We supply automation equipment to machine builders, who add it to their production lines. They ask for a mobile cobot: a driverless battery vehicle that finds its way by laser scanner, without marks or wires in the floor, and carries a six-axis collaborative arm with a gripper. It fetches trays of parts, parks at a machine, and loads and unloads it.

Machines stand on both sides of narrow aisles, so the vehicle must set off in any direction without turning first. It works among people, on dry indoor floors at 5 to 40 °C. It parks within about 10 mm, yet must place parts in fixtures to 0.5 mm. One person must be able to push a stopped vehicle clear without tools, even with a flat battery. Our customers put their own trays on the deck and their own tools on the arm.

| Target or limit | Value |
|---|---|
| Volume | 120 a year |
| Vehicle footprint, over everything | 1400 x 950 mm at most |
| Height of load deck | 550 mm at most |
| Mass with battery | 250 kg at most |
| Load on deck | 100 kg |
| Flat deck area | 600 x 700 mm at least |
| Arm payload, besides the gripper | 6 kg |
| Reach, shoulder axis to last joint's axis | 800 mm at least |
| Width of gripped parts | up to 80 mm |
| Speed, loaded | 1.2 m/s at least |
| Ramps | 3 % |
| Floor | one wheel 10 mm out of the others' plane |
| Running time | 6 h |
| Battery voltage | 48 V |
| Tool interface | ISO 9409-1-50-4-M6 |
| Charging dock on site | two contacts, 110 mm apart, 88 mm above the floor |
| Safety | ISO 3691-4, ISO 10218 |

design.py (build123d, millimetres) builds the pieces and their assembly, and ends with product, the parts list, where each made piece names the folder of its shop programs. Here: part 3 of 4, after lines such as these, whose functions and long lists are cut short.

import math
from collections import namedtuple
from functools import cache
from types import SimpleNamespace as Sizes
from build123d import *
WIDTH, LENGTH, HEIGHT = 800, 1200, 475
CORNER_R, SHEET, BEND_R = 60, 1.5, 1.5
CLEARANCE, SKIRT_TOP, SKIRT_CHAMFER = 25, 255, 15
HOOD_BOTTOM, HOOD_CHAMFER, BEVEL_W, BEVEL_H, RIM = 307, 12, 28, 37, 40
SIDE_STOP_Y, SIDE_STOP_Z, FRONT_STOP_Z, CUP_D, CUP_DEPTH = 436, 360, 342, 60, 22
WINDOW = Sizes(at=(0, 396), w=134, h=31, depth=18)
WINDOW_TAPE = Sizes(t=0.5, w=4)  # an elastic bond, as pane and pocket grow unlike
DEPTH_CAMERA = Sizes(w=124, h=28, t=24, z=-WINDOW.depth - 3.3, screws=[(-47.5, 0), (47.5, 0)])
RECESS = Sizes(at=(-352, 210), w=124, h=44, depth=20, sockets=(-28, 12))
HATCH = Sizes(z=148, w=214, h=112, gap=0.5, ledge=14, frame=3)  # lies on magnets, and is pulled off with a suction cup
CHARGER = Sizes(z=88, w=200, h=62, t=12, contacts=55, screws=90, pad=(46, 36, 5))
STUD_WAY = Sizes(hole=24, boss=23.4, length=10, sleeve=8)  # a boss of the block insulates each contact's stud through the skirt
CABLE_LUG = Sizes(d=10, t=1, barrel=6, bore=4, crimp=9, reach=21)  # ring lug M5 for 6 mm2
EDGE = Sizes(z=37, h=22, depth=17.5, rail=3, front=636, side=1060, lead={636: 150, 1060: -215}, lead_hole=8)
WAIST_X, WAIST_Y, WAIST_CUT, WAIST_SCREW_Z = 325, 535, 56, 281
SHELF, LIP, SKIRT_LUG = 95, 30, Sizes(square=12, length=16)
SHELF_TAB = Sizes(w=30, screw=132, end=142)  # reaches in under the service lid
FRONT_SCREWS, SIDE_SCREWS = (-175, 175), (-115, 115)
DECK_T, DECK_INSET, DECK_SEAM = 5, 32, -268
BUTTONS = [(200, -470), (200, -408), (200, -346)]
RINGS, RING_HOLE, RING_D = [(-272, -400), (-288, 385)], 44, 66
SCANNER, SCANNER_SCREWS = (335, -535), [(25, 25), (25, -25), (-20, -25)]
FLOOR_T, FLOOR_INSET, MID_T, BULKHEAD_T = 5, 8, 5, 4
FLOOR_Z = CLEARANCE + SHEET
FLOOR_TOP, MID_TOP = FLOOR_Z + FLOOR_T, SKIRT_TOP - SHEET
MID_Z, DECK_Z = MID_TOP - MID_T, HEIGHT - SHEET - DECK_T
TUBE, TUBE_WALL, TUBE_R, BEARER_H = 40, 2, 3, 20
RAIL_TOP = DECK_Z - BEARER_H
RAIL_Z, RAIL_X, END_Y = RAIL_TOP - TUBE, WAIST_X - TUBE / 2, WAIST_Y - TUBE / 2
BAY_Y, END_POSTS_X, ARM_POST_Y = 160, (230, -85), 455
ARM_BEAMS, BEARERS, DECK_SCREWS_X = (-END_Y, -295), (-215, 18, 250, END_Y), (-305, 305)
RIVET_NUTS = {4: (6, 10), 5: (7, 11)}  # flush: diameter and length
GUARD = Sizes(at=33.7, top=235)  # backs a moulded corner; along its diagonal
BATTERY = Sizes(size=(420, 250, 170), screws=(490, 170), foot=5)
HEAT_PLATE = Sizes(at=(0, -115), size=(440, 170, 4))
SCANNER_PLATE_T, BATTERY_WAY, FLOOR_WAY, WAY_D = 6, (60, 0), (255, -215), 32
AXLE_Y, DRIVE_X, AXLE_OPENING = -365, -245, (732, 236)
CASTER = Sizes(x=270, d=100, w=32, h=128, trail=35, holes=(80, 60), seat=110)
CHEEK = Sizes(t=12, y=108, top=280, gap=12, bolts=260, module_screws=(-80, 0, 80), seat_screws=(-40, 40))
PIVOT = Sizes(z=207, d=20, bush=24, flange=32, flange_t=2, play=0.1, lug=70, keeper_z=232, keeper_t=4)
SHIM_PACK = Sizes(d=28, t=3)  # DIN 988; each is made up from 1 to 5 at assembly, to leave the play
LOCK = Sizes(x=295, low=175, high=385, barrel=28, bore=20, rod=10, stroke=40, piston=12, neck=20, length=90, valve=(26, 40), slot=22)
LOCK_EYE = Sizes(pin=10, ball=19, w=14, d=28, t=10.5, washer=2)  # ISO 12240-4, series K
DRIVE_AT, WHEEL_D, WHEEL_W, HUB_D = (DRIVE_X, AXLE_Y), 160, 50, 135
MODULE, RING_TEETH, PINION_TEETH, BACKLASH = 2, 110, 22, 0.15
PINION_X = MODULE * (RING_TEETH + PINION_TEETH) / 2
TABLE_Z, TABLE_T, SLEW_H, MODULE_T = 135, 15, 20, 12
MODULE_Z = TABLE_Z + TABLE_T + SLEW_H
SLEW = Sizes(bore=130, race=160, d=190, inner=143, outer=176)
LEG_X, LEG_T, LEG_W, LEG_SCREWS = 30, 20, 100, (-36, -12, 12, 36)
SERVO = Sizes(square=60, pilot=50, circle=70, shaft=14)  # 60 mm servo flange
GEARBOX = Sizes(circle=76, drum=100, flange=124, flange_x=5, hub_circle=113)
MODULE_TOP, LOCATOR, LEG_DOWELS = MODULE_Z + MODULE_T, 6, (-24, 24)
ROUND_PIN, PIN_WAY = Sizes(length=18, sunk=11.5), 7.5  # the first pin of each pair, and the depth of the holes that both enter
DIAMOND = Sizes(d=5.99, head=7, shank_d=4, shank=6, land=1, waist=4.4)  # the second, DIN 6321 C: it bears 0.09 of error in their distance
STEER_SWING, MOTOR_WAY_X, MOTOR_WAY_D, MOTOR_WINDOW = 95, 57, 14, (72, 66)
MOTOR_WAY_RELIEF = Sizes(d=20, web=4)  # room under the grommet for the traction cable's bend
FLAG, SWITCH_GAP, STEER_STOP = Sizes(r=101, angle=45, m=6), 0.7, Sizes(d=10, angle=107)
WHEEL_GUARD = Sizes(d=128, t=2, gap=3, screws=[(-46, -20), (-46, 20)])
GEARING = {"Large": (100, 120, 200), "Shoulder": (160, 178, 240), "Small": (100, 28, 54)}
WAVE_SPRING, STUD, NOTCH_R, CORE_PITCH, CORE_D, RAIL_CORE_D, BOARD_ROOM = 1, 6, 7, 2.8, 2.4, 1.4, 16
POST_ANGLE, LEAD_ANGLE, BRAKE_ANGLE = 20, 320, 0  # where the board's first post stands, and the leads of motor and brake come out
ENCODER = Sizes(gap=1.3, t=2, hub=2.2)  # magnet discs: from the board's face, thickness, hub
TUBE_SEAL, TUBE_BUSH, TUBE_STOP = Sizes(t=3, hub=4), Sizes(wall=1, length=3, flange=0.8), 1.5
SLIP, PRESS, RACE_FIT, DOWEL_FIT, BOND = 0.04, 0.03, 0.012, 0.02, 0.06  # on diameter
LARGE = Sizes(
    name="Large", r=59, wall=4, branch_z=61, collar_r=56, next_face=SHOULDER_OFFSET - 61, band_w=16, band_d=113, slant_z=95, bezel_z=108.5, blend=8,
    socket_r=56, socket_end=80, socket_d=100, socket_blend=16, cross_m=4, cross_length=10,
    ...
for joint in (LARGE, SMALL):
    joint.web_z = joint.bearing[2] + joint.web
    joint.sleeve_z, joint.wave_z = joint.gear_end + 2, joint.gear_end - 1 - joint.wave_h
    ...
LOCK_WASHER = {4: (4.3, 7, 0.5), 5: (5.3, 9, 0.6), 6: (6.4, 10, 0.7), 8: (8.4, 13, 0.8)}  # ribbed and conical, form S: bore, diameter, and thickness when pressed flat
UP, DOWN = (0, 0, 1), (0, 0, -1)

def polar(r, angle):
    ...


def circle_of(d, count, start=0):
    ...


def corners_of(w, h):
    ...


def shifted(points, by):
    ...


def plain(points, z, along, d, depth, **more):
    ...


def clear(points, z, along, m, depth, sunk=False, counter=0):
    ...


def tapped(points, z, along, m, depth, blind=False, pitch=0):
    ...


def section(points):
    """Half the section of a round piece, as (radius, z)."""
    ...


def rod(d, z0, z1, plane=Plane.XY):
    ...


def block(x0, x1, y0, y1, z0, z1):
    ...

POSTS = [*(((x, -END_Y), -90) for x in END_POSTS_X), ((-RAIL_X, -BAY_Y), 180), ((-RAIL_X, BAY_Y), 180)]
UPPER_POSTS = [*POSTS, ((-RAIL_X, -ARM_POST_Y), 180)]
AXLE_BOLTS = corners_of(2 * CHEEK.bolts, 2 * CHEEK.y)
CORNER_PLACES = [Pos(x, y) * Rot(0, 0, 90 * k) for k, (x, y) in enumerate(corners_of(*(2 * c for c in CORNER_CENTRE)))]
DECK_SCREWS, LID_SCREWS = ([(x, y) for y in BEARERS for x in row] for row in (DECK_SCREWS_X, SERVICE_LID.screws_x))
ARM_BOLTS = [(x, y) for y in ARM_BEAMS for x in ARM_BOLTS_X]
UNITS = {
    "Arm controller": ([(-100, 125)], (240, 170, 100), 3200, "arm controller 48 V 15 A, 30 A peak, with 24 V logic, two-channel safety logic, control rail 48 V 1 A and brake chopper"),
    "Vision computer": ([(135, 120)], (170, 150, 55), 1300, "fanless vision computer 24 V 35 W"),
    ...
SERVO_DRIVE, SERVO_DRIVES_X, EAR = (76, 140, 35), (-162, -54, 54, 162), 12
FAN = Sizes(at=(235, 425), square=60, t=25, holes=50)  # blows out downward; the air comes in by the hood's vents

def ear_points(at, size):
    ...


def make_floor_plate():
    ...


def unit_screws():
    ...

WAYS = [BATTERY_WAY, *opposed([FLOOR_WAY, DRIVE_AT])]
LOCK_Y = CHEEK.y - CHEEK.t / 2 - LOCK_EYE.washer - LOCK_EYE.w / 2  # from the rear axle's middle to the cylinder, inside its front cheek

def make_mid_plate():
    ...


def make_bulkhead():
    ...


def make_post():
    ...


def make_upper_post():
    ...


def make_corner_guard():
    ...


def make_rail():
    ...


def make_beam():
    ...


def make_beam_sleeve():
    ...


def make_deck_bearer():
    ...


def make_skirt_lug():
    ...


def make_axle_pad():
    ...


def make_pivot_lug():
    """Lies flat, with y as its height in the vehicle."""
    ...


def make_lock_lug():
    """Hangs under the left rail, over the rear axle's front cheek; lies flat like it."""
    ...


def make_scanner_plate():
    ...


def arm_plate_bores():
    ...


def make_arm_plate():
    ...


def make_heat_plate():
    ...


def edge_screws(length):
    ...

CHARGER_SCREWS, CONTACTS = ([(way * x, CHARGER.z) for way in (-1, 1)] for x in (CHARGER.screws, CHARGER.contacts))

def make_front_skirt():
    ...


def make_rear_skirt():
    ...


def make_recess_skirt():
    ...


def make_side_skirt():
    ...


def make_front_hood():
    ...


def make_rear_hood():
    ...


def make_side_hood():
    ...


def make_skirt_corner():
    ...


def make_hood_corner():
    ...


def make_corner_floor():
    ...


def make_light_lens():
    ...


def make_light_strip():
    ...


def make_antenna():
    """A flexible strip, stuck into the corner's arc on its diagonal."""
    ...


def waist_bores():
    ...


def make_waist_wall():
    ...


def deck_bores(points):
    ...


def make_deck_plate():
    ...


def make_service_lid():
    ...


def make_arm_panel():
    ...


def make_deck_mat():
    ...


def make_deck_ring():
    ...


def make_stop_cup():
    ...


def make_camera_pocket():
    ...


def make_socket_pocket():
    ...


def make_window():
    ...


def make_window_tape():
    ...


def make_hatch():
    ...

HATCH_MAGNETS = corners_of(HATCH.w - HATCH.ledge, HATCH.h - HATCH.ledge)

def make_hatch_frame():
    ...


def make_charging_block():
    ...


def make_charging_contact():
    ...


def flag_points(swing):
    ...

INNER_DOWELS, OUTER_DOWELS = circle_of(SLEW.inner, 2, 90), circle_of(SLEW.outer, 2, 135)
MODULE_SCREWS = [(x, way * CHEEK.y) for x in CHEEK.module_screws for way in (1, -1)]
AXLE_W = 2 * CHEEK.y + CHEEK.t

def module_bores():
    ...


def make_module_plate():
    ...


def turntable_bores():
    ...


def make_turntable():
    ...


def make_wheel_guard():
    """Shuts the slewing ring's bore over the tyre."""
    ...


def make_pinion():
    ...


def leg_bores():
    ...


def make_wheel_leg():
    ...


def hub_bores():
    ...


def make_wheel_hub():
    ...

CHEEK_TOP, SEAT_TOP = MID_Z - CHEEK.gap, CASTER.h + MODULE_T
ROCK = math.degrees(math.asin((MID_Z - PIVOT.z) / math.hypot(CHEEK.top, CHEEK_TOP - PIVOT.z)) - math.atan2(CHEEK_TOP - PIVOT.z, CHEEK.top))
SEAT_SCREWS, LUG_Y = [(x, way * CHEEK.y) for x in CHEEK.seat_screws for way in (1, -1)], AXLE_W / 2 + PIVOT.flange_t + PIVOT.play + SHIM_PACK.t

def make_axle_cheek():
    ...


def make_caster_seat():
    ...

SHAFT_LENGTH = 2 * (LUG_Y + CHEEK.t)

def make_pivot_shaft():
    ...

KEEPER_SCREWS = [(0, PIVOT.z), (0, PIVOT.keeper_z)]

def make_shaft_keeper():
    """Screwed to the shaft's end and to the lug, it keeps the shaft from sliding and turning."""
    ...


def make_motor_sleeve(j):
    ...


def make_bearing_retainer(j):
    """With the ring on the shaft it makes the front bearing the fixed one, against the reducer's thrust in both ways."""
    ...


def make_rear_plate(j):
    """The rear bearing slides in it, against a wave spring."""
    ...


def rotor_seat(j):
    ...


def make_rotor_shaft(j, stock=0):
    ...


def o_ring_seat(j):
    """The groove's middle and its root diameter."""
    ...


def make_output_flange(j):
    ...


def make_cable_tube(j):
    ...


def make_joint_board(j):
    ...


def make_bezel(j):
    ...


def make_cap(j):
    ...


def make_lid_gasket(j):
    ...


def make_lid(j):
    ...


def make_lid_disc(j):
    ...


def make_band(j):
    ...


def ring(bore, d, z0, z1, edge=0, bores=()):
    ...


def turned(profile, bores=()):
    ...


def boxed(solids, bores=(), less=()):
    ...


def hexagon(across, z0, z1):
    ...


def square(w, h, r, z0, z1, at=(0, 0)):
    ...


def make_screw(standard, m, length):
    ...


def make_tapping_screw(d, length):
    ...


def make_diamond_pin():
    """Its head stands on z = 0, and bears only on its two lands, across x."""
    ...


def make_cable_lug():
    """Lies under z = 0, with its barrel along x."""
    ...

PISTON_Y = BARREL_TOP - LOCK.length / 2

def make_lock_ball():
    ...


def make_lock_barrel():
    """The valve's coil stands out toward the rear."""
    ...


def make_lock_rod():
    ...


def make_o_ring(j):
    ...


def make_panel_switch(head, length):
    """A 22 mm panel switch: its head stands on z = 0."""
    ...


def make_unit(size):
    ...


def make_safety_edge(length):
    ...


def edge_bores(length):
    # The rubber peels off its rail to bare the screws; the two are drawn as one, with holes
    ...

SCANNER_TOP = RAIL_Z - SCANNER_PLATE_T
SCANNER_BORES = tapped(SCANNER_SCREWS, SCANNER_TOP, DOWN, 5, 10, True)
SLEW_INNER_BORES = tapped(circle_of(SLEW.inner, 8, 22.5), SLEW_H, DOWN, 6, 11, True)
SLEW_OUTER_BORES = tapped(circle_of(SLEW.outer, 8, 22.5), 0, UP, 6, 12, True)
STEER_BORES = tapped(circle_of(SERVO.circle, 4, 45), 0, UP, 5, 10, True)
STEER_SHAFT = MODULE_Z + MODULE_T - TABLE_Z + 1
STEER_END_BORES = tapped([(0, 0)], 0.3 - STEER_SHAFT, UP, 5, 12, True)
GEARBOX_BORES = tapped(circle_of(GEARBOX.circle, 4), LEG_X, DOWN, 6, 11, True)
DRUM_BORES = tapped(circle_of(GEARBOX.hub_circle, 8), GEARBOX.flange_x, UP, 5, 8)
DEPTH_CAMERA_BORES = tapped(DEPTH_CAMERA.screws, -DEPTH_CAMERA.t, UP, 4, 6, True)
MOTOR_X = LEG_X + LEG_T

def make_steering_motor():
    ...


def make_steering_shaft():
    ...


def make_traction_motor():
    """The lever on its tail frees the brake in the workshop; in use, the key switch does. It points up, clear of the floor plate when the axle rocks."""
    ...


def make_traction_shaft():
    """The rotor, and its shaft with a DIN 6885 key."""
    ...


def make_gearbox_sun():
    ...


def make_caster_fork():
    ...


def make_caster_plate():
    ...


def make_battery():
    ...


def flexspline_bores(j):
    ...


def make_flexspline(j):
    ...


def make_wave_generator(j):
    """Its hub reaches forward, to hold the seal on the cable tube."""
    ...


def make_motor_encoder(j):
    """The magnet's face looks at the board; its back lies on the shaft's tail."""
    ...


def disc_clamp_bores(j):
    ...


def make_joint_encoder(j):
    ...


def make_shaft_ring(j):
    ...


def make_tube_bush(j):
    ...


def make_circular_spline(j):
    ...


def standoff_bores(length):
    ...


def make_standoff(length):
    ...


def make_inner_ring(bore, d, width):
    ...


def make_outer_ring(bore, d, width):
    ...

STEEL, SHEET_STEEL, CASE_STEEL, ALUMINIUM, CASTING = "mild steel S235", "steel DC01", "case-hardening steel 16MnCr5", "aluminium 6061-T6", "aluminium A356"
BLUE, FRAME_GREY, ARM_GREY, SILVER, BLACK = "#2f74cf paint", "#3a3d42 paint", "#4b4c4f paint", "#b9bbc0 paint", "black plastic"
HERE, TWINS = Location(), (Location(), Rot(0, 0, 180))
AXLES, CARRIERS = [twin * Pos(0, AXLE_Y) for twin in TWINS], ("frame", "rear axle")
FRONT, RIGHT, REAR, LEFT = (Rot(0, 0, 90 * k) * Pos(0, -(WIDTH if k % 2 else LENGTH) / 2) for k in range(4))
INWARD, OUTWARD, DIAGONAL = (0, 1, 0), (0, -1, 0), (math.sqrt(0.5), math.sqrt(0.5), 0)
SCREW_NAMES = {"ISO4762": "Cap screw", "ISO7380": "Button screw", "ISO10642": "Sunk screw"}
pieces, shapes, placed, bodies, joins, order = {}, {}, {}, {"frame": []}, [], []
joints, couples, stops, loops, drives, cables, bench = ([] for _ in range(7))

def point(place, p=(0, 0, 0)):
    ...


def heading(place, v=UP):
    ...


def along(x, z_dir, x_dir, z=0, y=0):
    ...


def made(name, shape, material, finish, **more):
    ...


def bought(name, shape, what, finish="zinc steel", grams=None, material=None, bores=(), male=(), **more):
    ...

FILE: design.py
def copy(name, place, body="frame"):
    placed.setdefault(name, []).append(place * shapes[name])
    bodies.setdefault(body, []).append(label := f"{name}-{len(placed[name])}")
    return label


def step(copies, way=None, travel=60, **more):
    (bench[-1] if bench else order).append({"put": list(copies), **({"from": list(way), "travel": travel} if way else {}), **more})


def put(name, place, body="frame", way=UP, travel=60, join=None, to=(), **more):
    """One copy, which comes in along a direction of its own frame."""
    label = copy(name, place, body)
    step([label], way and heading(place, way), travel, **more)
    joins.extend([label, other, join] for other in ([to] if isinstance(to, str) else to))
    return label


def begin():
    bench.append([])


def end(name):
    order.append({"group": name, "steps": bench.pop()})
    return ["@" + name]


def seat_on(name, place, bores, body, travel):
    """A copy on each hole's mouth or the floor of its counterbore; those that come the same way share a step."""
    ways = {}
    for b in bores:
        seat = place * Plane(Vector(b.at) + Vector(b.along) * (b.counter[1] if b.counter else 0), z_dir=-Vector(b.along)).location
        ways.setdefault((tuple(heading(seat)), b.counter[1] if b.counter else 0), []).append(copy(name, seat, body))
    for (way, sunk), labels in ways.items():
        step(labels, way, travel + sunk)


def fasten(standard, m, length, place, bores, body="frame", above=2):
    """A screw in each hole; all are set with thread locker."""
    name = f"{SCREW_NAMES[standard]} M{m}x{length}"
    if name not in pieces:
        bought(name, make_screw(standard, m, length), f"{standard} M{m}x{length}", "blackened steel")
    seat_on(name, place, bores, body, length + above)


def fasten_locked(standard, m, length, place, bores, body="frame", above=2):
    """Screws whose grip is too short to keep its preload: each has a sprung, ribbed washer under its head."""
    name, (bore, d, t) = f"Lock washer M{m}", LOCK_WASHER[m]
    if name not in pieces:
        bought(name, ring(bore, d, 0, t), f"ribbed conical lock washer S {m}, {bore} x {d} x {t}", "blackened steel", material="spring steel")
    seat_on(name, place, bores, body, t + above)
    fasten(standard, m, length, place, [b._replace(at=Vector(b.at) - Vector(b.along) * t) for b in bores], body, above)


def grommet(name, bore, hole, length, place, to, body="frame", way=UP):
    # A grommet lines a hole from z = 0 down; it is drawn without its two lips, and held by its squeeze
    if name not in pieces:
        bought(name, ring(bore, hole + 0.15 * (hole - bore) / 2, -length, 0), f"cable grommet {hole:g} x {bore:g} x {length:g}", "black rubber", material="rubber NBR")
    put(name, place, body, way, length + 10, "press", to)


def heads(points, z, along):
    return plain(points, z, along, 0, 0)


def hinge(name, on, moves, place, axis=UP, at=(0, 0, 0), **more):
    joints.append(dict(name=name, type="hinge", on=on, moves=moves, at=point(place, at), axis=heading(place, axis), **more))


def run(body, place, *points):
    return [(body, Vector(point(place, p))) for p in points]


def cable(d, finish, *runs):
    """A cable along corner points; each corner becomes a bend of 3.5 diameters' radius, or as wide as its legs allow."""
    stations = [s for r in runs for s in r]
    stations = [s for k, s in enumerate(stations) if not k or (s[1] - stations[k - 1][1]).length > 0.01]
    legs = [b[1] - a[1] for a, b in zip(stations, stations[1:])]
    cuts = [0, *(3.5 * d * math.tan(math.radians(a.get_angle(b)) / 2) for a, b in zip(legs, legs[1:])), 0]
    room = [min(1, 0.98 * leg.length / max(a + b, 0.01)) for leg, a, b in zip(legs, cuts, cuts[1:])]
    through = [(*stations[0], legs[0])]
    for k, (body, p) in enumerate(stations[1:-1]):
        cut = cuts[k + 1] * min(room[k], room[k + 1])
        through += [(body, p, legs[k])] if cut < 0.2 else [(body, p - legs[k].normalized() * cut, legs[k]), (body, p + legs[k + 1].normalized() * cut, legs[k + 1])]
    through.append((*stations[-1], legs[-1]))
    cables.append({"d": d, "finish": finish, "through": [[b, [round(v, 2) for v in p], [round(v, 4) for v in w.normalized()]] for b, p, w in through]})


def upright(y):
    """Stands a flat piece up across the vehicle, with its back face y ahead of the axle's middle."""
    return along(0, OUTWARD, (1, 0, 0), 0, -y)


LOCK_CHEEK = AXLES[1] * upright(-CHEEK.y - CHEEK.t / 2)


def dowel(d, length, place, body, way, to=(), travel=None):
    name = f"Dowel {d}x{length}"
    if name not in pieces:
        bought(name, ring(0, d, 0, length, 0.1 * d), f"ISO2338 {d}x{length}", "steel")
    return put(name, place, body, way, travel or length + 15, "press", to)


def pin_pair(place, points, way, body, to):
    """A round pin and a diamond pin stand out of the face z = 0; the second's lands lie square to the line between them."""
    if "Diamond pin" not in pieces:
        bought("Diamond pin", make_diamond_pin(), f"diamond locating pin DIN 6321 C {LOCATOR} g6 x {DIAMOND.head}, shank {DIAMOND.shank_d} n6, hardened and ground", "steel", material="tool steel O1")
    first, second = (place * Plane((x, y, 0), x_dir=Vector(points[0]) - Vector(points[1]), z_dir=way).location for x, y in points)
    dowel(LOCATOR, ROUND_PIN.length, first * Pos(0, 0, -ROUND_PIN.sunk), body, UP, to)
    put("Diamond pin", second, body, travel=20, join="press", to=to)

def build_frame():
    for name, shape in (("Floor plate", make_floor_plate()), ("Mid plate", make_mid_plate()), ("Bulkhead", make_bulkhead()), ("Post", make_post()), ("Upper post", make_upper_post()), ("Rail", make_rail()),
                        ("Beam", make_beam()), ("Corner guard", make_corner_guard()), ("Beam sleeve", make_beam_sleeve()), ("Deck bearer", make_deck_bearer()), ("Scanner plate", make_scanner_plate()),
                        ("Skirt lug", make_skirt_lug()), ("Axle pad", make_axle_pad()), ("Pivot lug", make_pivot_lug()), ("Lock lug", make_lock_lug())):
        made(name, shape, STEEL, FRAME_GREY)
    # The frame is MIG welded in a fixture, layer on layer.
    floor = put("Floor plate", Pos(0, 0, FLOOR_Z), way=None)
    posts = [[put("Post", twin * Pos(*at, FLOOR_TOP), join="weld", to=floor) for at, _ in POSTS] for twin in TWINS]
    walls = [put("Bulkhead", twin * Pos(0, BULKHEAD_T / 2 - BAY_Y, (FLOOR_TOP + MID_Z) / 2) * Rot(90, 0, 0), join="weld", to=[floor, near[2], far[3]]) for twin, near, far in zip(TWINS, posts, posts[::-1])]
    for panel, length in zip((FRONT, RIGHT, REAR, LEFT), (EDGE.front, EDGE.side) * 2):
        for x, _ in edge_screws(length):
            put("Skirt lug", panel * along(x, INWARD, (-1, 0, 0), FLOOR_TOP + SKIRT_LUG.square / 2, SHEET), way=(0, 1, 0), travel=20, join="weld", to=floor)
    begin()
    mid = put("Mid plate", Pos(0, 0, MID_Z), way=None, join="weld", to=[*posts[0], *posts[1], *walls])
    for x, y in shifted(AXLE_BOLTS, (0, AXLE_Y)):
        put("Axle pad", Pos(x, y, CHEEK_TOP), way=DOWN, join="weld", to=mid)
    for side in TWINS:
        put("Pivot lug", AXLES[1] * side * upright(LUG_Y), way=(0, -1, 0), join="weld", to=mid)
    step(end("mid plate"), UP, 100)
    posts = [[put("Upper post", twin * Pos(*at, MID_TOP) * Rot(0, 0, way), join="weld", to=mid) for at, way in UPPER_POSTS] for twin in TWINS]
    for place in CORNER_PLACES:
        put("Corner guard", place * Rot(0, 0, 45) * Pos(GUARD.at, 0, FLOOR_TOP), way=(1, 0, 0), join="weld", to=floor)
    rails = [put("Rail", twin * Pos(-RAIL_X, WAIST_Y, RAIL_Z + TUBE / 2) * Rot(90, 0, 0), way=(0, 1, 0), join="weld", to=own[2:]) for twin, own in zip(TWINS, posts)]
    put("Lock lug", LOCK_CHEEK, way=(1, 0, 0), join="weld", to=rails[0])
    across = lambda x, y, z: Plane((x, y, z), x_dir=(0, 1, 0), z_dir=(1, 0, 0)).location
    for y, under in ((ARM_BEAMS[0], posts[0][:2]), (ARM_BEAMS[1], []), (END_Y, posts[1][:2])):
        put("Beam", across(TUBE / 2 - RAIL_X, y, RAIL_Z + TUBE / 2), way=(0, 1, 0), join="weld", to=rails + under)
    for x, y in ARM_BOLTS:
        put("Beam sleeve", Pos(x, y, RAIL_Z), join="weld", to=f"Beam-{ARM_BEAMS.index(y) + 1}")
    for y in BEARERS:
        put("Deck bearer", across(-WAIST_X, y, RAIL_TOP + BEARER_H / 2), way=(0, 1, 0), join="weld", to=rails)
    for twin, rail in zip(TWINS, rails[::-1]):
        put("Scanner plate", twin * Pos(*SCANNER, SCANNER_TOP), way=(1, 0, 0), travel=120, join="weld", to=rail)
    # Rivet nuts are upset behind the wall with a puller, after coating; they are drawn without that bulge
    for m, (d, length) in RIVET_NUTS.items():
        thread = tapped([(0, 0)], 0, DOWN, m, length)
        bought(f"Rivet nut M{m}", ring(0, d, -length, 0, 0, thread), f"knurled flush rivet nut M{m}", bores=thread, material=STEEL)
    for x, y in DECK_SCREWS + LID_SCREWS:
        put("Rivet nut M5", Pos(x, y, DECK_Z), travel=15, join="crimp", to=f"Deck bearer-{BEARERS.index(y) + 1}")
    for twin, own in zip(TWINS, posts):
        for post, (at, way) in zip(own, UPPER_POSTS):
            put("Rivet nut M4", twin * Pos(*at, WAIST_SCREW_Z) * Rot(0, 0, way) * along(TUBE / 2, (1, 0, 0), UP), travel=15, join="crimp", to=post)
    for at in WAYS:
        grommet("Way grommet", 26, WAY_D, 6, Pos(*at, MID_TOP + 0.5), mid)


def build_arm_plate():
    made("Arm plate", make_arm_plate(), ALUMINIUM, "aluminium")
    put("Arm plate", Pos(0, 0, RAIL_TOP))
    fasten("ISO4762", 10, 65, Pos(0, 0, RAIL_TOP), arm_plate_bores()[:len(ARM_BOLTS)])
    for x, y in ARM_BOLTS:
        put("Lock nut M10", Pos(x, y, RAIL_Z) * Rot(180, 0, 0), travel=18)


def build_rocker(axle, cheek):
    """The lock cylinder stands between the rear axle and the left rail. Without current its valve is shut, and it holds 1180 Nm about the pivot."""
    e, cylinder = LOCK_EYE, f"closed hydraulic lock-out cylinder, stroke {LOCK.stroke}, holding brake 4 kN by a seat valve 24 V 8 W, with ball eyes"
    bought("Lock cylinder", make_lock_barrel(), cylinder, "black paint", 520)
    bought("Lock cylinder rod", make_lock_rod(), cylinder, "chrome", 130)
    bought("Lock cylinder ball", make_lock_ball(), cylinder, "steel", 17)
    bought("Washer M10", ring(10.5, 20, 0, e.washer), "ISO7089 M10")
    bought("Lock nut M10", boxed([hexagon(16, 0, 8.4), rod(15, 8.4, 11.4)], less=[rod(10, 0, 12)]), "ISO7040 M10")
    low, high = (AXLES[1] * upright(-LOCK_Y) * Pos(LOCK.x, z) for z in (LOCK.low, LOCK.high))
    pair = [copy("Lock cylinder", low, "lock barrel"), copy("Lock cylinder rod", low, "lock rod")]
    step([*pair, copy("Lock cylinder ball", low, axle), copy("Lock cylinder ball", high)], heading(low, (1, 0, 0)), 120)
    for eye, body in ((low, axle), (high, "frame")):
        put("Washer M10", eye * Pos(0, 0, -e.w / 2 - e.washer), body, (1, 0, 0), 40)
        fasten("ISO4762", e.pin, 45, eye, heads([(0, 0)], e.w / 2, DOWN), body)
        put("Lock nut M10", eye * Pos(0, 0, -e.w / 2 - e.washer - CHEEK.t) * Rot(180, 0, 0), body, travel=20)
    rock, travel = round(ROCK, 2), round(LOCK.x * math.sin(math.radians(ROCK)), 1)
    hinge("rocker", "frame", axle, AXLES[1], INWARD, (0, 0, PIVOT.z), range=[-rock, rock], holds_by=pair)
    stops.extend({"joint": "rocker", "at": way * rock, "between": [cheek, "Mid plate-1"]} for way in (-1, 1))
    hinge("lock barrel", "frame", "lock barrel", high)
    joints.append(dict(name="lock rod", type="slide", on="lock barrel", moves="lock rod", at=point(low, (0, PISTON_Y, 0)), axis=heading(low, (0, 1, 0)), range=[-travel, travel]))
    loops.append({"between": ["lock rod", axle], "at": point(low), "axis": heading(low)})


def build_running_gear():
    made("Module plate", make_module_plate(), ALUMINIUM, "aluminium")
    made("Turntable", make_turntable(), "steel C45", "blackened steel")
    made("Pinion", make_pinion(), "steel C45", "blackened steel")
    made("Wheel leg", make_wheel_leg(), ALUMINIUM, "aluminium")
    made("Wheel hub", make_wheel_hub(), ALUMINIUM, "aluminium")
    made("Wheel guard", make_wheel_guard(), "PA12", BLACK)
    made("Axle cheek", make_axle_cheek(), ALUMINIUM, "aluminium")
    made("Caster seat", make_caster_seat(), ALUMINIUM, "aluminium")
    made("Pivot shaft", make_pivot_shaft(), "hardened shaft steel", "steel")
    made("Shaft keeper", make_shaft_keeper(), STEEL, "blackened steel")
    a, r, flange = PIVOT.d / 2 + 0.04, (PIVOT.bush + 0.05) / 2, PIVOT.flange / 2
    bought("Axle bush", turned(section([(a, 0), (r - 0.5, 0), (r, 0.5), (r, CHEEK.t), (flange, CHEEK.t), (flange, CHEEK.t + PIVOT.flange_t), (a + 0.5, CHEEK.t + PIVOT.flange_t), (a, CHEEK.t)])),
           f"flanged sintered bronze bush {PIVOT.d} x {PIVOT.bush} x {CHEEK.t + PIVOT.flange_t}", "bronze", material="sintered bronze")
    # Each pack of shims is drawn as one ring
    bought("Shim pack", ring(PIVOT.d + 0.1, SHIM_PACK.d, 0, SHIM_PACK.t), f"shim rings DIN 988 {PIVOT.d} x {SHIM_PACK.d}, 0.1 to 1 thick, packed to fit", "steel", 7)
    slew, steer = "sealed four-point ball slewing ring 130 x 190 x 20 with dowel holes", "servo gearmotor 48 V 200 W, planetary 30:1, absolute encoder"
    motor, gearbox, caster = "servo motor 48 V 400 W 3000 rpm with safety encoder and hand-released brake", "planetary wheel gearbox 16:1 with output bearings", "swivel caster 100 mm, 200 kg"
    bought("Slewing ring inner", ring(SLEW.bore, SLEW.race - 0.2, 2, SLEW_H, 0, SLEW_INNER_BORES + plain(INNER_DOWELS, SLEW_H, DOWN, LOCATOR + DOWEL_FIT, PIN_WAY, blind=True)), slew, "steel", 900, bores=SLEW_INNER_BORES)
    bought("Slewing ring outer", ring(SLEW.race, SLEW.d, 0, SLEW_H - 2, 0, SLEW_OUTER_BORES + plain(OUTER_DOWELS, 0, UP, LOCATOR + DOWEL_FIT, PIN_WAY, blind=True)), slew, "steel", 1100, bores=SLEW_OUTER_BORES)
    # Motors, gearboxes, slewing rings and casters are drawn by their outer sizes, as a fixed part and one or two moving ones
    bought("Steering motor", make_steering_motor(), steer, "black paint", 1900, bores=STEER_BORES)
    bought("Steering output", make_steering_shaft(), steer, "steel", 150, bores=STEER_END_BORES)
    bought("Traction motor", make_traction_motor(), motor, "black paint", 1500)
    bought("Traction motor shaft", make_traction_shaft(), motor, "steel", 300)
    bought("Gearbox case", turned(section([(12.1, -15), (30, -15), (30, 18), (46, 18), (46, LEG_X), (SERVO.pilot / 2, LEG_X), (SERVO.pilot / 2, LEG_X + 5), (12.1, LEG_X + 5)]), GEARBOX_BORES), gearbox, "steel", 800, bores=GEARBOX_BORES)
    a, b, x = GEARBOX.drum / 2, GEARBOX.flange / 2, GEARBOX.flange_x
    bought("Gearbox drum", turned(section([(0, -23), (a - 1, -23), (a, -22), (a, x), (b, x), (b, x + 8), (a, x + 8), (a, 17.9), (30.05, 17.9), (30.05, -18), (0, -18)]), DRUM_BORES), gearbox, "steel", 1400, bores=DRUM_BORES)
    bought("Gearbox sun", make_gearbox_sun(), gearbox, "steel", 150)
    bought("Tyre", turned(section([((HUB_D + BOND) / 2, -WHEEL_W / 2), (WHEEL_D / 2, -WHEEL_W / 2, 4), (WHEEL_D / 2, WHEEL_W / 2, 4), ((HUB_D + BOND) / 2, WHEEL_W / 2)])), "polyurethane tyre 160 x 50, for bonding", "#b8651b rubber", 600, "TPU")
    bought("Pinion washer", ring(5.3, 20, 0, 2), "shaft end washer 5.3 x 20 x 2", grams=5)
    tip = TABLE_Z + TABLE_T + FLAG.m + SWITCH_GAP - MODULE_Z
    bought("Limit switch", turned(section([(0, tip), (4, tip), (4, MODULE_T), (6.5, MODULE_T), (6.5, MODULE_T + 4), (4, MODULE_T + 4), (4, 26), (0, 26)])),
           "inductive proximity sensor M8 x 1 24 V, range 2 mm, with lock nut", grams=15, male=[(8, MODULE_T, tip, 1)])
    bought("Caster plate", make_caster_plate(), caster, grams=450)
    bought("Caster fork", make_caster_fork(), caster, grams=500)
    bought("Caster wheel", ring(12.1, CASTER.d, -CASTER.w / 2 - 0.9, CASTER.w / 2 + 0.9, 3), caster, "#b8651b rubber", 450)
    for middle, side, carrier in zip(AXLES, ("front", "rear"), CARRIERS):
        at, table, wheel, rotor, pinion = middle * Pos(DRIVE_X, 0), *(f"{side} {part}" for part in ("turntable", "wheel", "traction rotor", "pinion"))
        axle = at * Plane((0, 0, WHEEL_D / 2), x_dir=(0, 1, 0), z_dir=(1, 0, 0)).location
        leg_at, table_at, plate_at, motor_at = axle * Pos(0, 0, LEG_X), at * Pos(0, 0, TABLE_Z), at * Pos(0, 0, MODULE_Z), at * Pos(PINION_X, 0, MODULE_TOP)
        ring_at, swivel = table_at * Pos(0, 0, TABLE_T), middle * Pos(CASTER.x, 0)
        begin()
        gear = put("Turntable", table_at, table, None)
        grommet("Motor grommet", 9.2, MOTOR_WAY_D, MOTOR_WAY_RELIEF.web, ring_at * Pos(MOTOR_WAY_X, 0), gear, table)
        pin_pair(ring_at, OUTER_DOWELS, UP, table, gear)
        pin_pair(table_at, [(LEG_X + LEG_T / 2, y) for y in LEG_DOWELS], DOWN, table, gear)
        step([copy("Slewing ring outer", ring_at, table), copy("Slewing ring inner", ring_at, carrier)], UP)
        fasten("ISO4762", 6, 25, table_at, heads(circle_of(SLEW.outer, 8, 22.5), 0, UP), table)
        fasten("ISO4762", FLAG.m, 12, table_at, turntable_bores()[-1:], table)
        top = end(f"{side} turntable with ring")
        begin()
        put("Wheel leg", leg_at, table, None)
        step([copy("Gearbox case", axle, table), drum := copy("Gearbox drum", axle, wheel), sun := copy("Gearbox sun", axle, rotor)], heading(axle, DOWN))
        fasten("ISO4762", 6, 30, leg_at, leg_bores()[:4], table)
        hub = put("Wheel hub", axle, wheel, DOWN)
        fasten("ISO4762", 5, 30, axle, hub_bores(), wheel)
        put("Tyre", axle, wheel, DOWN, join="glue", to=hub)
        step([case := copy("Traction motor", axle, table), shaft := copy("Traction motor shaft", axle, rotor)], heading(axle))
        fasten("ISO4762", 5, 16, axle, heads(circle_of(SERVO.circle, 4, 45), MOTOR_X + 7, DOWN), table)
        step(top, UP)
        fasten("ISO4762", 8, 20, table_at, turntable_bores()[:4], table)
        put("Wheel guard", ring_at, table, travel=30)
        fasten("ISO4762", 4, 10, ring_at, heads(WHEEL_GUARD.screws, WHEEL_GUARD.t, DOWN), table)
        unit = end(f"{side} wheel unit")
        begin()
        plate = put("Module plate", plate_at, carrier, None)
        pin_pair(plate_at, INNER_DOWELS, DOWN, carrier, plate)
        for x, y in flag_points(STEER_STOP.angle):
            dowel(STEER_STOP.d, 30, plate_at * Pos(x, y, MODULE_T - 30), carrier, DOWN, plate)
        step([servo := copy("Steering motor", motor_at, carrier), output := copy("Steering output", motor_at, pinion)], UP)
        fasten("ISO4762", 5, 20, plate_at, heads(shifted(circle_of(SERVO.circle, 4, 45), (PINION_X, 0)), 0, UP), carrier)
        step([copy("Limit switch", plate_at * Pos(p), carrier) for p in flag_points(STEER_SWING)], UP)
        small = put("Pinion", motor_at * Pos(0, 0, -STEER_SHAFT), pinion, DOWN, 20)
        put("Pinion washer", motor_at * Pos(0, 0, -STEER_SHAFT - 2), pinion, DOWN, 10)
        fasten_locked("ISO4762", 5, 12, motor_at, heads([(0, 0)], -STEER_SHAFT - 2, UP), pinion)
        cheeks = [put("Axle cheek", middle * upright(y - CHEEK.t / 2), carrier, (0, 1, 0), 20) for y in (CHEEK.y, -CHEEK.y)]
        fasten("ISO4762", 6, 25, plate_at, heads(MODULE_SCREWS, 0, UP), carrier)
        step(unit, DOWN)
        fasten("ISO4762", 6, 20, plate_at, module_bores()[:8], carrier)
        put("Caster seat", swivel * Pos(0, 0, CASTER.h), carrier, DOWN, 20)
        fasten("ISO4762", 6, 25, swivel, heads(SEAT_SCREWS, CASTER.h, UP), carrier)
        roller = swivel * Plane((0, CASTER.trail, CASTER.d / 2), z_dir=(1, 0, 0)).location
        step([copy("Caster plate", swivel, carrier), copy("Caster fork", swivel, f"{side} caster fork"), copy("Caster wheel", roller, f"{side} caster wheel")], DOWN, 20)
        fasten_locked("ISO4762", 8, 16, swivel, heads(corners_of(*CASTER.holes), CASTER.h - 4, UP), carrier)
        for cheek, twin in zip(cheeks, TWINS) if side == "rear" else ():
            put("Axle bush", middle * twin * upright(AXLE_W / 2 - CHEEK.t) * Pos(0, PIVOT.z), carrier, travel=20, join="press", to=cheek)
        step(end(f"{side} axle"), DOWN, 360)
        if side == "front":
            fasten("ISO4762", 6, 30, middle, heads(AXLE_BOLTS, MID_TOP, DOWN))
        else:
            outer = middle * upright(SHAFT_LENGTH / 2)
            for twin in TWINS:
                put("Shim pack", middle * twin * upright(LUG_Y - SHIM_PACK.t) * Pos(0, PIVOT.z), way=(0, -1, 0), travel=45)
            put("Pivot shaft", outer * Pos(0, PIVOT.z, -SHAFT_LENGTH), travel=SHAFT_LENGTH + 130)
            put("Shaft keeper", outer, travel=10)
            fasten_locked("ISO4762", 6, 14, outer, heads(KEEPER_SCREWS, PIVOT.keeper_t, DOWN))
            build_rocker(carrier, cheeks[0])
        hinge(f"{side} steering", carrier, table, ring_at, range=[-STEER_SWING, STEER_SWING])
        hinge(pinion, carrier, pinion, motor_at)
        forward = UP if side == "front" else DOWN
        hinge(wheel, table, wheel, axle, forward)
        hinge(rotor, table, rotor, axle, forward)
        couples.append({"follows": pinion, "drive": f"{side} steering", "ratio": -RING_TEETH / PINION_TEETH, "between": [small, gear]})
        couples.append({"follows": rotor, "drive": wheel, "ratio": -16, "between": [sun, drum], "unit": True})
        drives.append({"joint": f"{side} steering", "by": [servo, output], "rated": 60, "peak": 120, "speed": 90})
        drives.append({"joint": wheel, "by": [case, shaft], "rated": 18, "peak": 45, "speed": 1125, "brake": True})
        hinge(f"{side} caster swivel", carrier, f"{side} caster fork", swivel, at=(0, 0, CASTER.h - 10))
        hinge(f"{side} caster wheel", f"{side} caster fork", f"{side} caster wheel", roller, forward)


def build_electrics():
    made("Heat plate", make_heat_plate(), "aluminium 5052-H32", "aluminium")
    bought("Battery", make_battery(), "LiFePO4 battery 48 V 40 Ah with protection board and thermistor", "#23262b paint", 22000)
    bought("Servo drive", make_unit(SERVO_DRIVE), "servo drive 48 V 15 A, 40 A peak, CAN, two-channel safe torque off, encoder and brake outputs", "black paint", 450)
    bought("Fan", boxed([square(FAN.square, FAN.square, 4, 0, FAN.t)], clear(circle_of(FAN.holes * math.sqrt(2), 2, 45), FAN.t, DOWN, 4, FAN.t), [rod(56, 0, FAN.t) - rod(26, 0, FAN.t) - block(-30, 30, -2, 2, 0, 3)]), "fan 60 mm 24 V 2 W with finger guard and filter", BLACK, 60)
    bought("Scanner head", boxed([square(84, 84, 38, HOOD_BOTTOM, SCANNER_TOP)], SCANNER_BORES), scanner := "safety laser scanner 270 degrees 24 V 6 W", "#23262b paint", 1000, bores=SCANNER_BORES)
    bought("Scanner window", turned(section([(0, SKIRT_TOP + 3), (35, SKIRT_TOP + 3), (42, HOOD_BOTTOM), (0, HOOD_BOTTOM)])), scanner, "#8a1016 plastic", 200)
    # The battery slides out behind either side skirt; its screws and the skirt's tabs are reached through the service lid.
    put("Battery", Pos(0, 0, FLOOR_TOP), way=(1, 0, 0), travel=680)
    fasten_locked("ISO4762", 5, 12, HERE, heads(corners_of(*BATTERY.screws), FLOOR_TOP + BATTERY.foot, DOWN), above=HEIGHT)
    put("Heat plate", Pos(0, 0, MID_TOP), way=None, path=[[0, 0, 20], [0, 115, 0], [600, 0, 0]])
    for x in SERVO_DRIVES_X:
        put("Servo drive", Pos(x, HEAT_PLATE.at[1], MID_TOP + HEAT_PLATE.size[2]), travel=HEIGHT - MID_TOP)
    on_heat_plate, _, fan = unit_screws()
    fasten("ISO4762", 4, 12, HERE, heads(on_heat_plate, MID_TOP + HEAT_PLATE.size[2] + 2, DOWN), above=HEIGHT - MID_TOP)
    for name, (places, size, grams, what) in UNITS.items():
        bought(name, make_unit(size), what, "#5b6068 paint", grams)
        for at in places:
            put(name, Pos(*at, MID_TOP), travel=HEIGHT - MID_TOP)
            fasten_locked("ISO4762", 4, 8, HERE, heads(ear_points(at, size), MID_TOP + 2, DOWN), above=HEIGHT - MID_TOP)
    put("Fan", Pos(*FAN.at, MID_TOP), travel=30)
    fasten("ISO4762", 4, 30, HERE, heads(fan, MID_TOP + FAN.t, DOWN))
    for twin in TWINS:
        at = twin * Pos(SCANNER)
        step([copy("Scanner head", at), copy("Scanner window", at)], heading(twin, (1, 0, 0)), 120)
        fasten("ISO4762", 5, 14, at, heads(SCANNER_SCREWS, RAIL_Z, DOWN))


STOP_LENGTH, BUTTON_LENGTH = 42, 36


def on_wall(panel, x, z, out=0):
    return panel * Plane((x, -out, z), x_dir=(1, 0, 0), z_dir=OUTWARD).location


def panel_switch(name, place, through):
    put(name, place)
    put("Panel nut", place * Pos(0, 0, -through - 5), way=DOWN, travel=40)


def deck_ring(at, z, on):
    grommet("Deck grommet", 12, 36, 6, Pos(*at, z + 0.4), put("Deck ring", Pos(*at, z), join="glue", to=on))

def build_covers():
    for name, shape in (("Front skirt", make_front_skirt()), ("Rear skirt", make_rear_skirt()), ("Recess skirt", make_recess_skirt()), ("Side skirt", make_side_skirt()),
                        ("Front hood", make_front_hood()), ("Rear hood", make_rear_hood()), ("Side hood", make_side_hood()), ("Hatch", make_hatch()), ("Hatch frame", make_hatch_frame()), ("Corner floor", make_corner_floor())):
        made(name, shape, SHEET_STEEL, BLUE)
    made("Skirt corner", make_skirt_corner(), "ABS", BLUE)
    made("Hood corner", make_hood_corner(), "ABS", BLUE)
    made("Waist wall", make_waist_wall(), SHEET_STEEL, "#2c3f63 paint")
    made("Deck plate", make_deck_plate(), "aluminium 5052-H32", "aluminium")
    made("Service lid", make_service_lid(), "aluminium 5052-H32", "aluminium")
    made("Arm panel", make_arm_panel(), "aluminium 5052-H32", "#55555a paint")
    made("Deck mat", make_deck_mat(), "rubber NBR", "#414143 rubber")
    made("Deck ring", make_deck_ring(), ALUMINIUM, "aluminium")
    made("Light lens", make_light_lens(), "resin", "#19e6f5 plastic")
    made("Stop cup", make_stop_cup(), "PA12", "#c9a227 paint")
    made("Camera pocket", make_camera_pocket(), "PA12", "#1c4682 paint")
    made("Socket pocket", make_socket_pocket(), "PA12", "#1c4682 paint")
    made("Window", make_window(), "acrylic", BLACK)
    made("Window tape", make_window_tape(), "foam", "black rubber")
    made("Charging block", make_charging_block(), "PA12", "#b3261e paint")
    made("Charging contact", make_charging_contact(), "brass C260", "brass")
    for name, length in (("End safety edge", EDGE.front), ("Side safety edge", EDGE.side)):
        bought(name, make_safety_edge(length), f"safety edge on aluminium rail, {length} long, 8k2", "#2a2a2c rubber", round(0.4 * length))
    bought("Light strip", make_light_strip(), "cyan LED strip 24 V 2 W", "white plastic", 15)
    bought("Antenna", make_antenna(), "self-adhesive flexible dipole antenna 2.4 and 5 GHz, with coaxial lead and RP-SMA plug", BLACK, 5)
    bought("Depth camera", boxed([square(DEPTH_CAMERA.w, DEPTH_CAMERA.h, 6, -DEPTH_CAMERA.t, 0)], DEPTH_CAMERA_BORES), "stereo depth camera USB 5 V 3 W", BLACK, 110, bores=DEPTH_CAMERA_BORES)
    pad_z = CHARGER.t - CHARGER.pad[2] + 1
    bought("Contact sleeve", ring(5.3, STUD_WAY.sleeve, 0, STUD_WAY.length + pad_z), f"brass spacer sleeve 5.3 x {STUD_WAY.sleeve} x {STUD_WAY.length + pad_z}", "brass", material="brass C360")
    bought("Cable lug", make_cable_lug(), "ring cable lug M5 for 6 mm2, tinned copper", "zinc steel", material="copper")
    bought("Washer M5", ring(5.3, 10, 0, 1), "ISO7089 M5")
    bought("Hatch magnet", ring(0, 6, 0, 3), "MAGNET 6x3")
    bought("Tapping screw 3.9x9.5", make_tapping_screw(3.9, 9.5), "TAPPING 3.9x9.5")
    nut_bore = tapped([(0, 0)], 5, DOWN, 22, 5)
    bought("Panel nut", boxed([hexagon(27, 0, 5)], nut_bore), "panel nut M22 x 1", BLACK, 4, bores=nut_bore)
    flush = [(15, 0), (15, 1.5), (13.5, 2.5)]
    for name, head, length, what, finish in (
            ("Stop button", [(15, 0), (15, 8), (20.5, 10), (20.5, 19), (17, 22)], STOP_LENGTH, "emergency stop button 22 mm, two NC contacts, 24 V 3 A", "#d8262b plastic"),
            ("Reset button", flush, BUTTON_LENGTH, "blue push button 22 mm 24 V", "#2c6fc0 plastic"), ("Start button", flush, BUTTON_LENGTH, "yellow push button 22 mm 24 V", "#d9b23a plastic"),
            ("Mode button", flush, BUTTON_LENGTH, "black push button 22 mm 24 V", "#38383a plastic"),
            ("Charging socket", [(16, 0), (16, 8), (11, 8), (11, 3)], BUTTON_LENGTH, "shrouded charging socket 22 mm 58 V 20 A", "steel"),
            ("Key switch", [(16, 0), (16, 6), (10, 6), (10, 9)], BUTTON_LENGTH, "main key switch 22 mm 58 V 10 A, three positions: off, on, push; the key comes out at off only", "steel")):
        bought(name, make_panel_switch(head, length), what, finish, 45, male=[(22, 0, -14)])
    for name, panel in (("Front skirt", FRONT), ("Rear skirt", REAR), ("Recess skirt", RIGHT), ("Side skirt", LEFT)):
        edge, length, screws = ("End safety edge", EDGE.front, FRONT_SCREWS) if panel in (FRONT, REAR) else ("Side safety edge", EDGE.side, SIDE_SCREWS)
        begin()
        sheet = put(name, panel, way=None)
        for place in {"Front skirt": CORNER_PLACES[2:], "Rear skirt": CORNER_PLACES[:2]}.get(name, ()):
            step([corner := copy("Skirt corner", place)], (math.copysign(1, place.position.X), 0, 0), 30)
            joins.append([corner, sheet, "glue"])
        if name == "Front skirt":  # the hatch's frame is spot welded
            frame = put("Hatch frame", at := on_wall(panel, 0, HATCH.z, -SHEET - HATCH.frame), way=DOWN, travel=110, join="weld", to=sheet)
            magnets = [put("Hatch magnet", at * Pos(p), join="glue", to=frame) for p in HATCH_MAGNETS]
            put("Hatch", on_wall(panel, 0, HATCH.z, -SHEET), join="magnet", to=magnets)
        if name == "Recess skirt":
            put("Socket pocket", on_wall(panel, *RECESS.at), way=DOWN, travel=110, join="glue", to=sheet)
            for switch, x in zip(("Charging socket", "Key switch"), RECESS.sockets):
                panel_switch(switch, on_wall(panel, RECESS.at[0] + x, RECESS.at[1], -RECESS.depth), 3)
        if name == "Rear skirt":
            put("Charging block", on_wall(panel, 0, CHARGER.z))
            step([copy("Tapping screw 3.9x9.5", on_wall(panel, x, z, -SHEET) * Rot(180, 0, 0)) for x, z in CHARGER_SCREWS], heading(panel, INWARD), 12)
            for x, z in CONTACTS:
                put("Charging contact", on_wall(panel, x, z, pad_z))
                put("Contact sleeve", stud := on_wall(panel, x, z, -STUD_WAY.length), way=DOWN, travel=25)
                put("Cable lug", stud, way=DOWN, travel=10)
                put("Washer M5", stud * Pos(0, 0, -CABLE_LUG.t - 1), way=DOWN, travel=10)
                fasten("ISO4762", 5, 25, stud, heads([(0, 0)], -CABLE_LUG.t - 1, UP))
        grommet("Lead grommet", 4.2, EDGE.lead_hole, 3, on_wall(panel, EDGE.lead[length], EDGE.z), sheet)
        step(end(name.lower() + " with fittings"), heading(panel, OUTWARD), 160)
        fasten_locked("ISO7380", 4, 8, panel, heads([(x, SHELF_TAB.screw) for x in screws], SKIRT_TOP, DOWN), above=HEIGHT - MID_TOP)
        put(edge, at := on_wall(panel, 0, EDGE.z), travel=20)
        fasten("ISO4762", 4, 14, at, edge_bores(length))
    for twin in TWINS:
        put("Waist wall", twin, way=None, path=[[0, 0, 1], point(twin, (-150, -150, 0))])
        fasten_locked("ISO7380", 4, 10, twin, waist_bores())
    # The hood is bonded on the bench with structural acrylic. The electrics are reached through the service lid; the hood is lifted only to change a scanner.
    begin()
    deck = put("Deck plate", Pos(0, 0, DECK_Z), way=None)
    corners = []
    for place in CORNER_PLACES:
        corners.append(put("Hood corner", place, way=DIAGONAL, travel=100, join="glue", to=deck))
        lens = put("Light lens", place, way=DIAGONAL, travel=30, join="glue", to=corners[-1])
        put("Light strip", place, way=(-DIAGONAL[0], -DIAGONAL[1], 0), travel=30, join="glue", to=lens)
    for place, corner in zip(CORNER_PLACES[::2], corners[::2]):
        put("Antenna", place, way=(-DIAGONAL[0], -DIAGONAL[1], 0), travel=30, join="glue", to=corner)
    for k, (name, panel) in enumerate((("Front hood", FRONT), ("Side hood", RIGHT), ("Rear hood", REAR), ("Side hood", LEFT))):
        neighbours = (deck, corners[(k + 2) % 4], corners[(k + 3) % 4])
        if name == "Rear hood":
            put(name, panel, way=OUTWARD, travel=100, join="glue", to=neighbours)
            continue
        begin()
        sheet = put(name, panel, way=None, join="glue", to=neighbours)
        if name == "Front hood":
            box = put("Camera pocket", on_wall(panel, *WINDOW.at), way=DOWN, travel=80, join="glue", to=sheet)
            tape = put("Window tape", on_wall(panel, *WINDOW.at, -WINDOW.depth), join="glue", to=box)
            put("Window", on_wall(panel, *WINDOW.at, WINDOW_TAPE.t - WINDOW.depth), join="glue", to=tape)
            put("Depth camera", at := on_wall(panel, *WINDOW.at, DEPTH_CAMERA.z), way=(1, 0, 0), travel=360)
            fasten("ISO4762", 4, 8, at, heads(DEPTH_CAMERA.screws, -DEPTH_CAMERA.t - 3, UP))
            panel_switch("Stop button", on_wall(panel, 0, FRONT_STOP_Z), SHEET)
        for x in (-SIDE_STOP_Y, SIDE_STOP_Y) if name == "Side hood" else ():
            put("Stop cup", on_wall(panel, x, SIDE_STOP_Z), join="glue", to=sheet)
            panel_switch("Stop button", on_wall(panel, x, SIDE_STOP_Z, -CUP_DEPTH), 3)
        step(end(f"hood panel {k + 1}"), heading(panel, OUTWARD), 100)
    for place, sheets in zip(CORNER_PLACES[::2], (("Side hood-1", "Rear hood-1"), ("Side hood-2", "Front hood-1"))):
        put("Corner floor", place * Pos(0, 0, HOOD_BOTTOM - SHEET), way=DOWN, travel=20, join="glue", to=sheets)
    top = put("Arm panel", Pos(0, 0, HEIGHT - SHEET), join="glue", to=deck)
    for name, at in zip(("Reset button", "Start button", "Mode button"), BUTTONS):
        panel_switch(name, Pos(*at, HEIGHT), SHEET + DECK_T)
    deck_ring(RINGS[0], HEIGHT, top)
    deck_ring(RINGS[1], HEIGHT - SHEET, deck)
    step(end("hood"), UP, 200)
    lid = put("Service lid", Pos(0, 0, DECK_Z))
    fasten("ISO10642", 5, 16, Pos(0, 0, DECK_Z), deck_bores(DECK_SCREWS + LID_SCREWS))
    put("Deck mat", Pos(0, 0, HEIGHT - SHEET), join="rests", to=(deck, lid))


def reducer_pieces(kind, j):
    # Reducers and output bearings have catalogue sizes, with flanges and holes made to order; teeth and rollers are left out
    reducer, grams = f"high-torque strain wave reducer size {j.size}, {GEARING[kind][0]}:1", j.grams.gear
    bought(kind + " circular spline", make_circular_spline(j), reducer, "steel", round(0.55 * grams))
    bought(kind + " flexspline", make_flexspline(j), reducer, "steel", round(0.2 * grams), bores=flexspline_bores(j))
    bought(kind + " wave generator", make_wave_generator(j), reducer, "steel", round(0.25 * grams))


def joint_pieces(j):
    n, g, (bore, d, w), (shaft, race, width) = j.name + " ", j.grams, j.bearing, j.ball
    made(n + "motor sleeve", make_motor_sleeve(j), ALUMINIUM, "aluminium")
    made(n + "bearing retainer", make_bearing_retainer(j), SHEET_STEEL, "blackened steel")
    made(n + "rear plate", make_rear_plate(j), ALUMINIUM, "aluminium")
    made(n + "rotor shaft", make_rotor_shaft(j), "alloy steel 42CrMo4", "steel")
    made(n + "output flange", make_output_flange(j), ALUMINIUM, "aluminium")
    made(n + "cable tube", make_cable_tube(j), "stainless steel 304", "stainless steel")
    made(n + "joint board", make_joint_board(j), "FR4", "green plastic")
    made(n + "bezel", make_bezel(j), "ABS", "#d4d5d8 paint")
    made(n + "cap", make_cap(j), "ABS", ARM_GREY)
    made(n + "lid gasket", make_lid_gasket(j), "foam", "black rubber")
    made(n + "lid", make_lid(j), ALUMINIUM, "aluminium")
    made(n + "lid disc", make_lid_disc(j), "ABS", "#38383b plastic")
    made(n + "band", make_band(j), "rubber NBR", "black rubber")
    roller = f"sealed crossed-roller bearing {bore} x {d} x {w} with drilled rings"
    motor, brake = f"frameless motor {j.stator[0]} mm 48 V {j.motor}", f"hollow spring-applied brake {j.brake[0]} mm {j.holds} Nm 48 V 5 W"
    bought(n + "output bearing outer", ring(j.race + 0.1, d, 0, w, 0.4, clear(circle_of(j.outer_circle, j.screws), 0, UP, j.outer_m, w, counter=j.outer_m + 0.4)), roller, "steel", round(0.65 * g.bearing))
    bought(n + "output bearing inner", ring(bore, j.race, 0, w, 0.4, clear(circle_of(j.inner_circle, j.inner_screws), 0, UP, j.inner_m, w)), roller, "steel", round(0.35 * g.bearing))
    bought(n + "stator", ring(j.stator[1] + 1, j.stator[0], j.stator_z, j.stator_z + j.stator[2], 0.3), motor, "copper", g.stator)
    bought(n + "rotor", ring(rotor_seat(j), j.stator[1], j.rotor_z, j.rear_z - 1.5, 0.3), motor, "steel", g.rotor)
    ball = f"BEARING {6805 if j is LARGE else 6803}"
    bought(n + "rotor bearing inner", make_inner_ring(shaft, j.ball_rings[0], width), ball, "steel")
    bought(n + "rotor bearing outer", make_outer_ring(j.ball_rings[1], race, width), ball, "steel")
    # The wave spring is drawn as the plain ring that it fills
    bought(n + "wave spring", ring(j.ball_lip - 1, race - 0.3, 0, WAVE_SPRING), f"bearing preload wave spring {race} mm, 2.5 free, {j.preload} N at {WAVE_SPRING} fitted", "blackened steel", 1)
    bought(n + "shaft ring", make_shaft_ring(j), f"snap ring without lugs, for the DIN 471 groove of a {shaft} shaft", "blackened steel", material="spring steel", flexible=True)
    bought(n + "shaft seal", ring(shaft, j.seal[0], j.nose_z, j.nose_z + j.seal[1]), f"radial shaft seal {shaft} x {j.seal[0]} x {j.seal[1]} NBR", "black rubber", 4, "rubber NBR")
    bought(n + "tube seal", ring(j.tube_d, shaft - 1, j.wave_z - TUBE_SEAL.t, j.wave_z), f"radial shaft seal {j.tube_d} x {shaft - 1} x {TUBE_SEAL.t} NBR", "black rubber", 2, "rubber NBR")
    bought(n + "tube bush", make_tube_bush(j), f"flanged polymer bush {j.tube_d} x {j.tube_d + 2 * TUBE_BUSH.wall} x {TUBE_BUSH.length}", "#d8c98a plastic", material="PA6")
    washer = (j.tube_d, j.tube_d + 2 * TUBE_BUSH.wall + 2, round(ENCODER.gap - TUBE_BUSH.flange, 1))
    bought(n + "gap washer", ring(washer[0] + 0.1, washer[1], TUBE_BUSH.flange, ENCODER.gap), "polymer thrust washer {} x {} x {}".format(*washer), "white plastic", material="acetal (POM)")
    bought(n + "o-ring", make_o_ring(j), f"ORING {o_ring_seat(j)[1]:g}x{j.cord:g}", "black rubber")
    hub, top = shaft + 5, j.brake_z + j.brake[1]
    bought(n + "brake", boxed([ring(hub + 0.4, j.brake[0], j.brake_z, top)], brake_bores(j), [rod(6, j.brake_z, top, Plane((*polar(j.lead_r, LEAD_ANGLE), 0))), Rot(0, 0, LEAD_ANGLE) * block(j.lead_r, j.brake[0], -3, 3, j.brake_z, top)]), brake, "blackened steel", round(0.95 * g.brake))
    bought(n + "brake hub", ring(shaft - 1, hub, j.brake_z, j.board_z - ENCODER.gap - ENCODER.t - ENCODER.hub), brake, "steel", round(0.05 * g.brake))
    # The field of their fine poles dies away within 2 mm, so each chip reads its own disc only, 0.4 away; the other is 4 away.
    disc = f"nonius magnet disc {j.disc_d:g} mm, 32 and 31 pole pairs on a steel back, bore"
    bought(n + "motor encoder", make_motor_encoder(j), f"{disc} {shaft - 1}", BLACK, 10)
    bought(n + "joint encoder", make_joint_encoder(j), f"{disc} {j.tube_d}, with set screw hub", BLACK, 16, bores=disc_clamp_bores(j))
    for name, length in (("lower standoff", j.post), ("upper standoff", BOARD_ROOM)):
        bought(n + name, make_standoff(length), f"hexagon standoff M3 x {length}, male and female", "brass", 3, bores=standoff_bores(length), male=[(3, 0, -STUD)])


def mouth(j, socket, ahead, left, z):
    """A point ahead of a socket's middle."""
    at, facing = socket
    return point(Pos(*at, j.board_top) * Rot(0, 0, facing), (ahead, left, z))


def brake_bores(j):
    return clear(circle_of(j.brake_circle, 3, POST_ANGLE), j.brake_z + j.brake[1], DOWN, 3, j.brake[1], counter=j.brake[1] - 5)
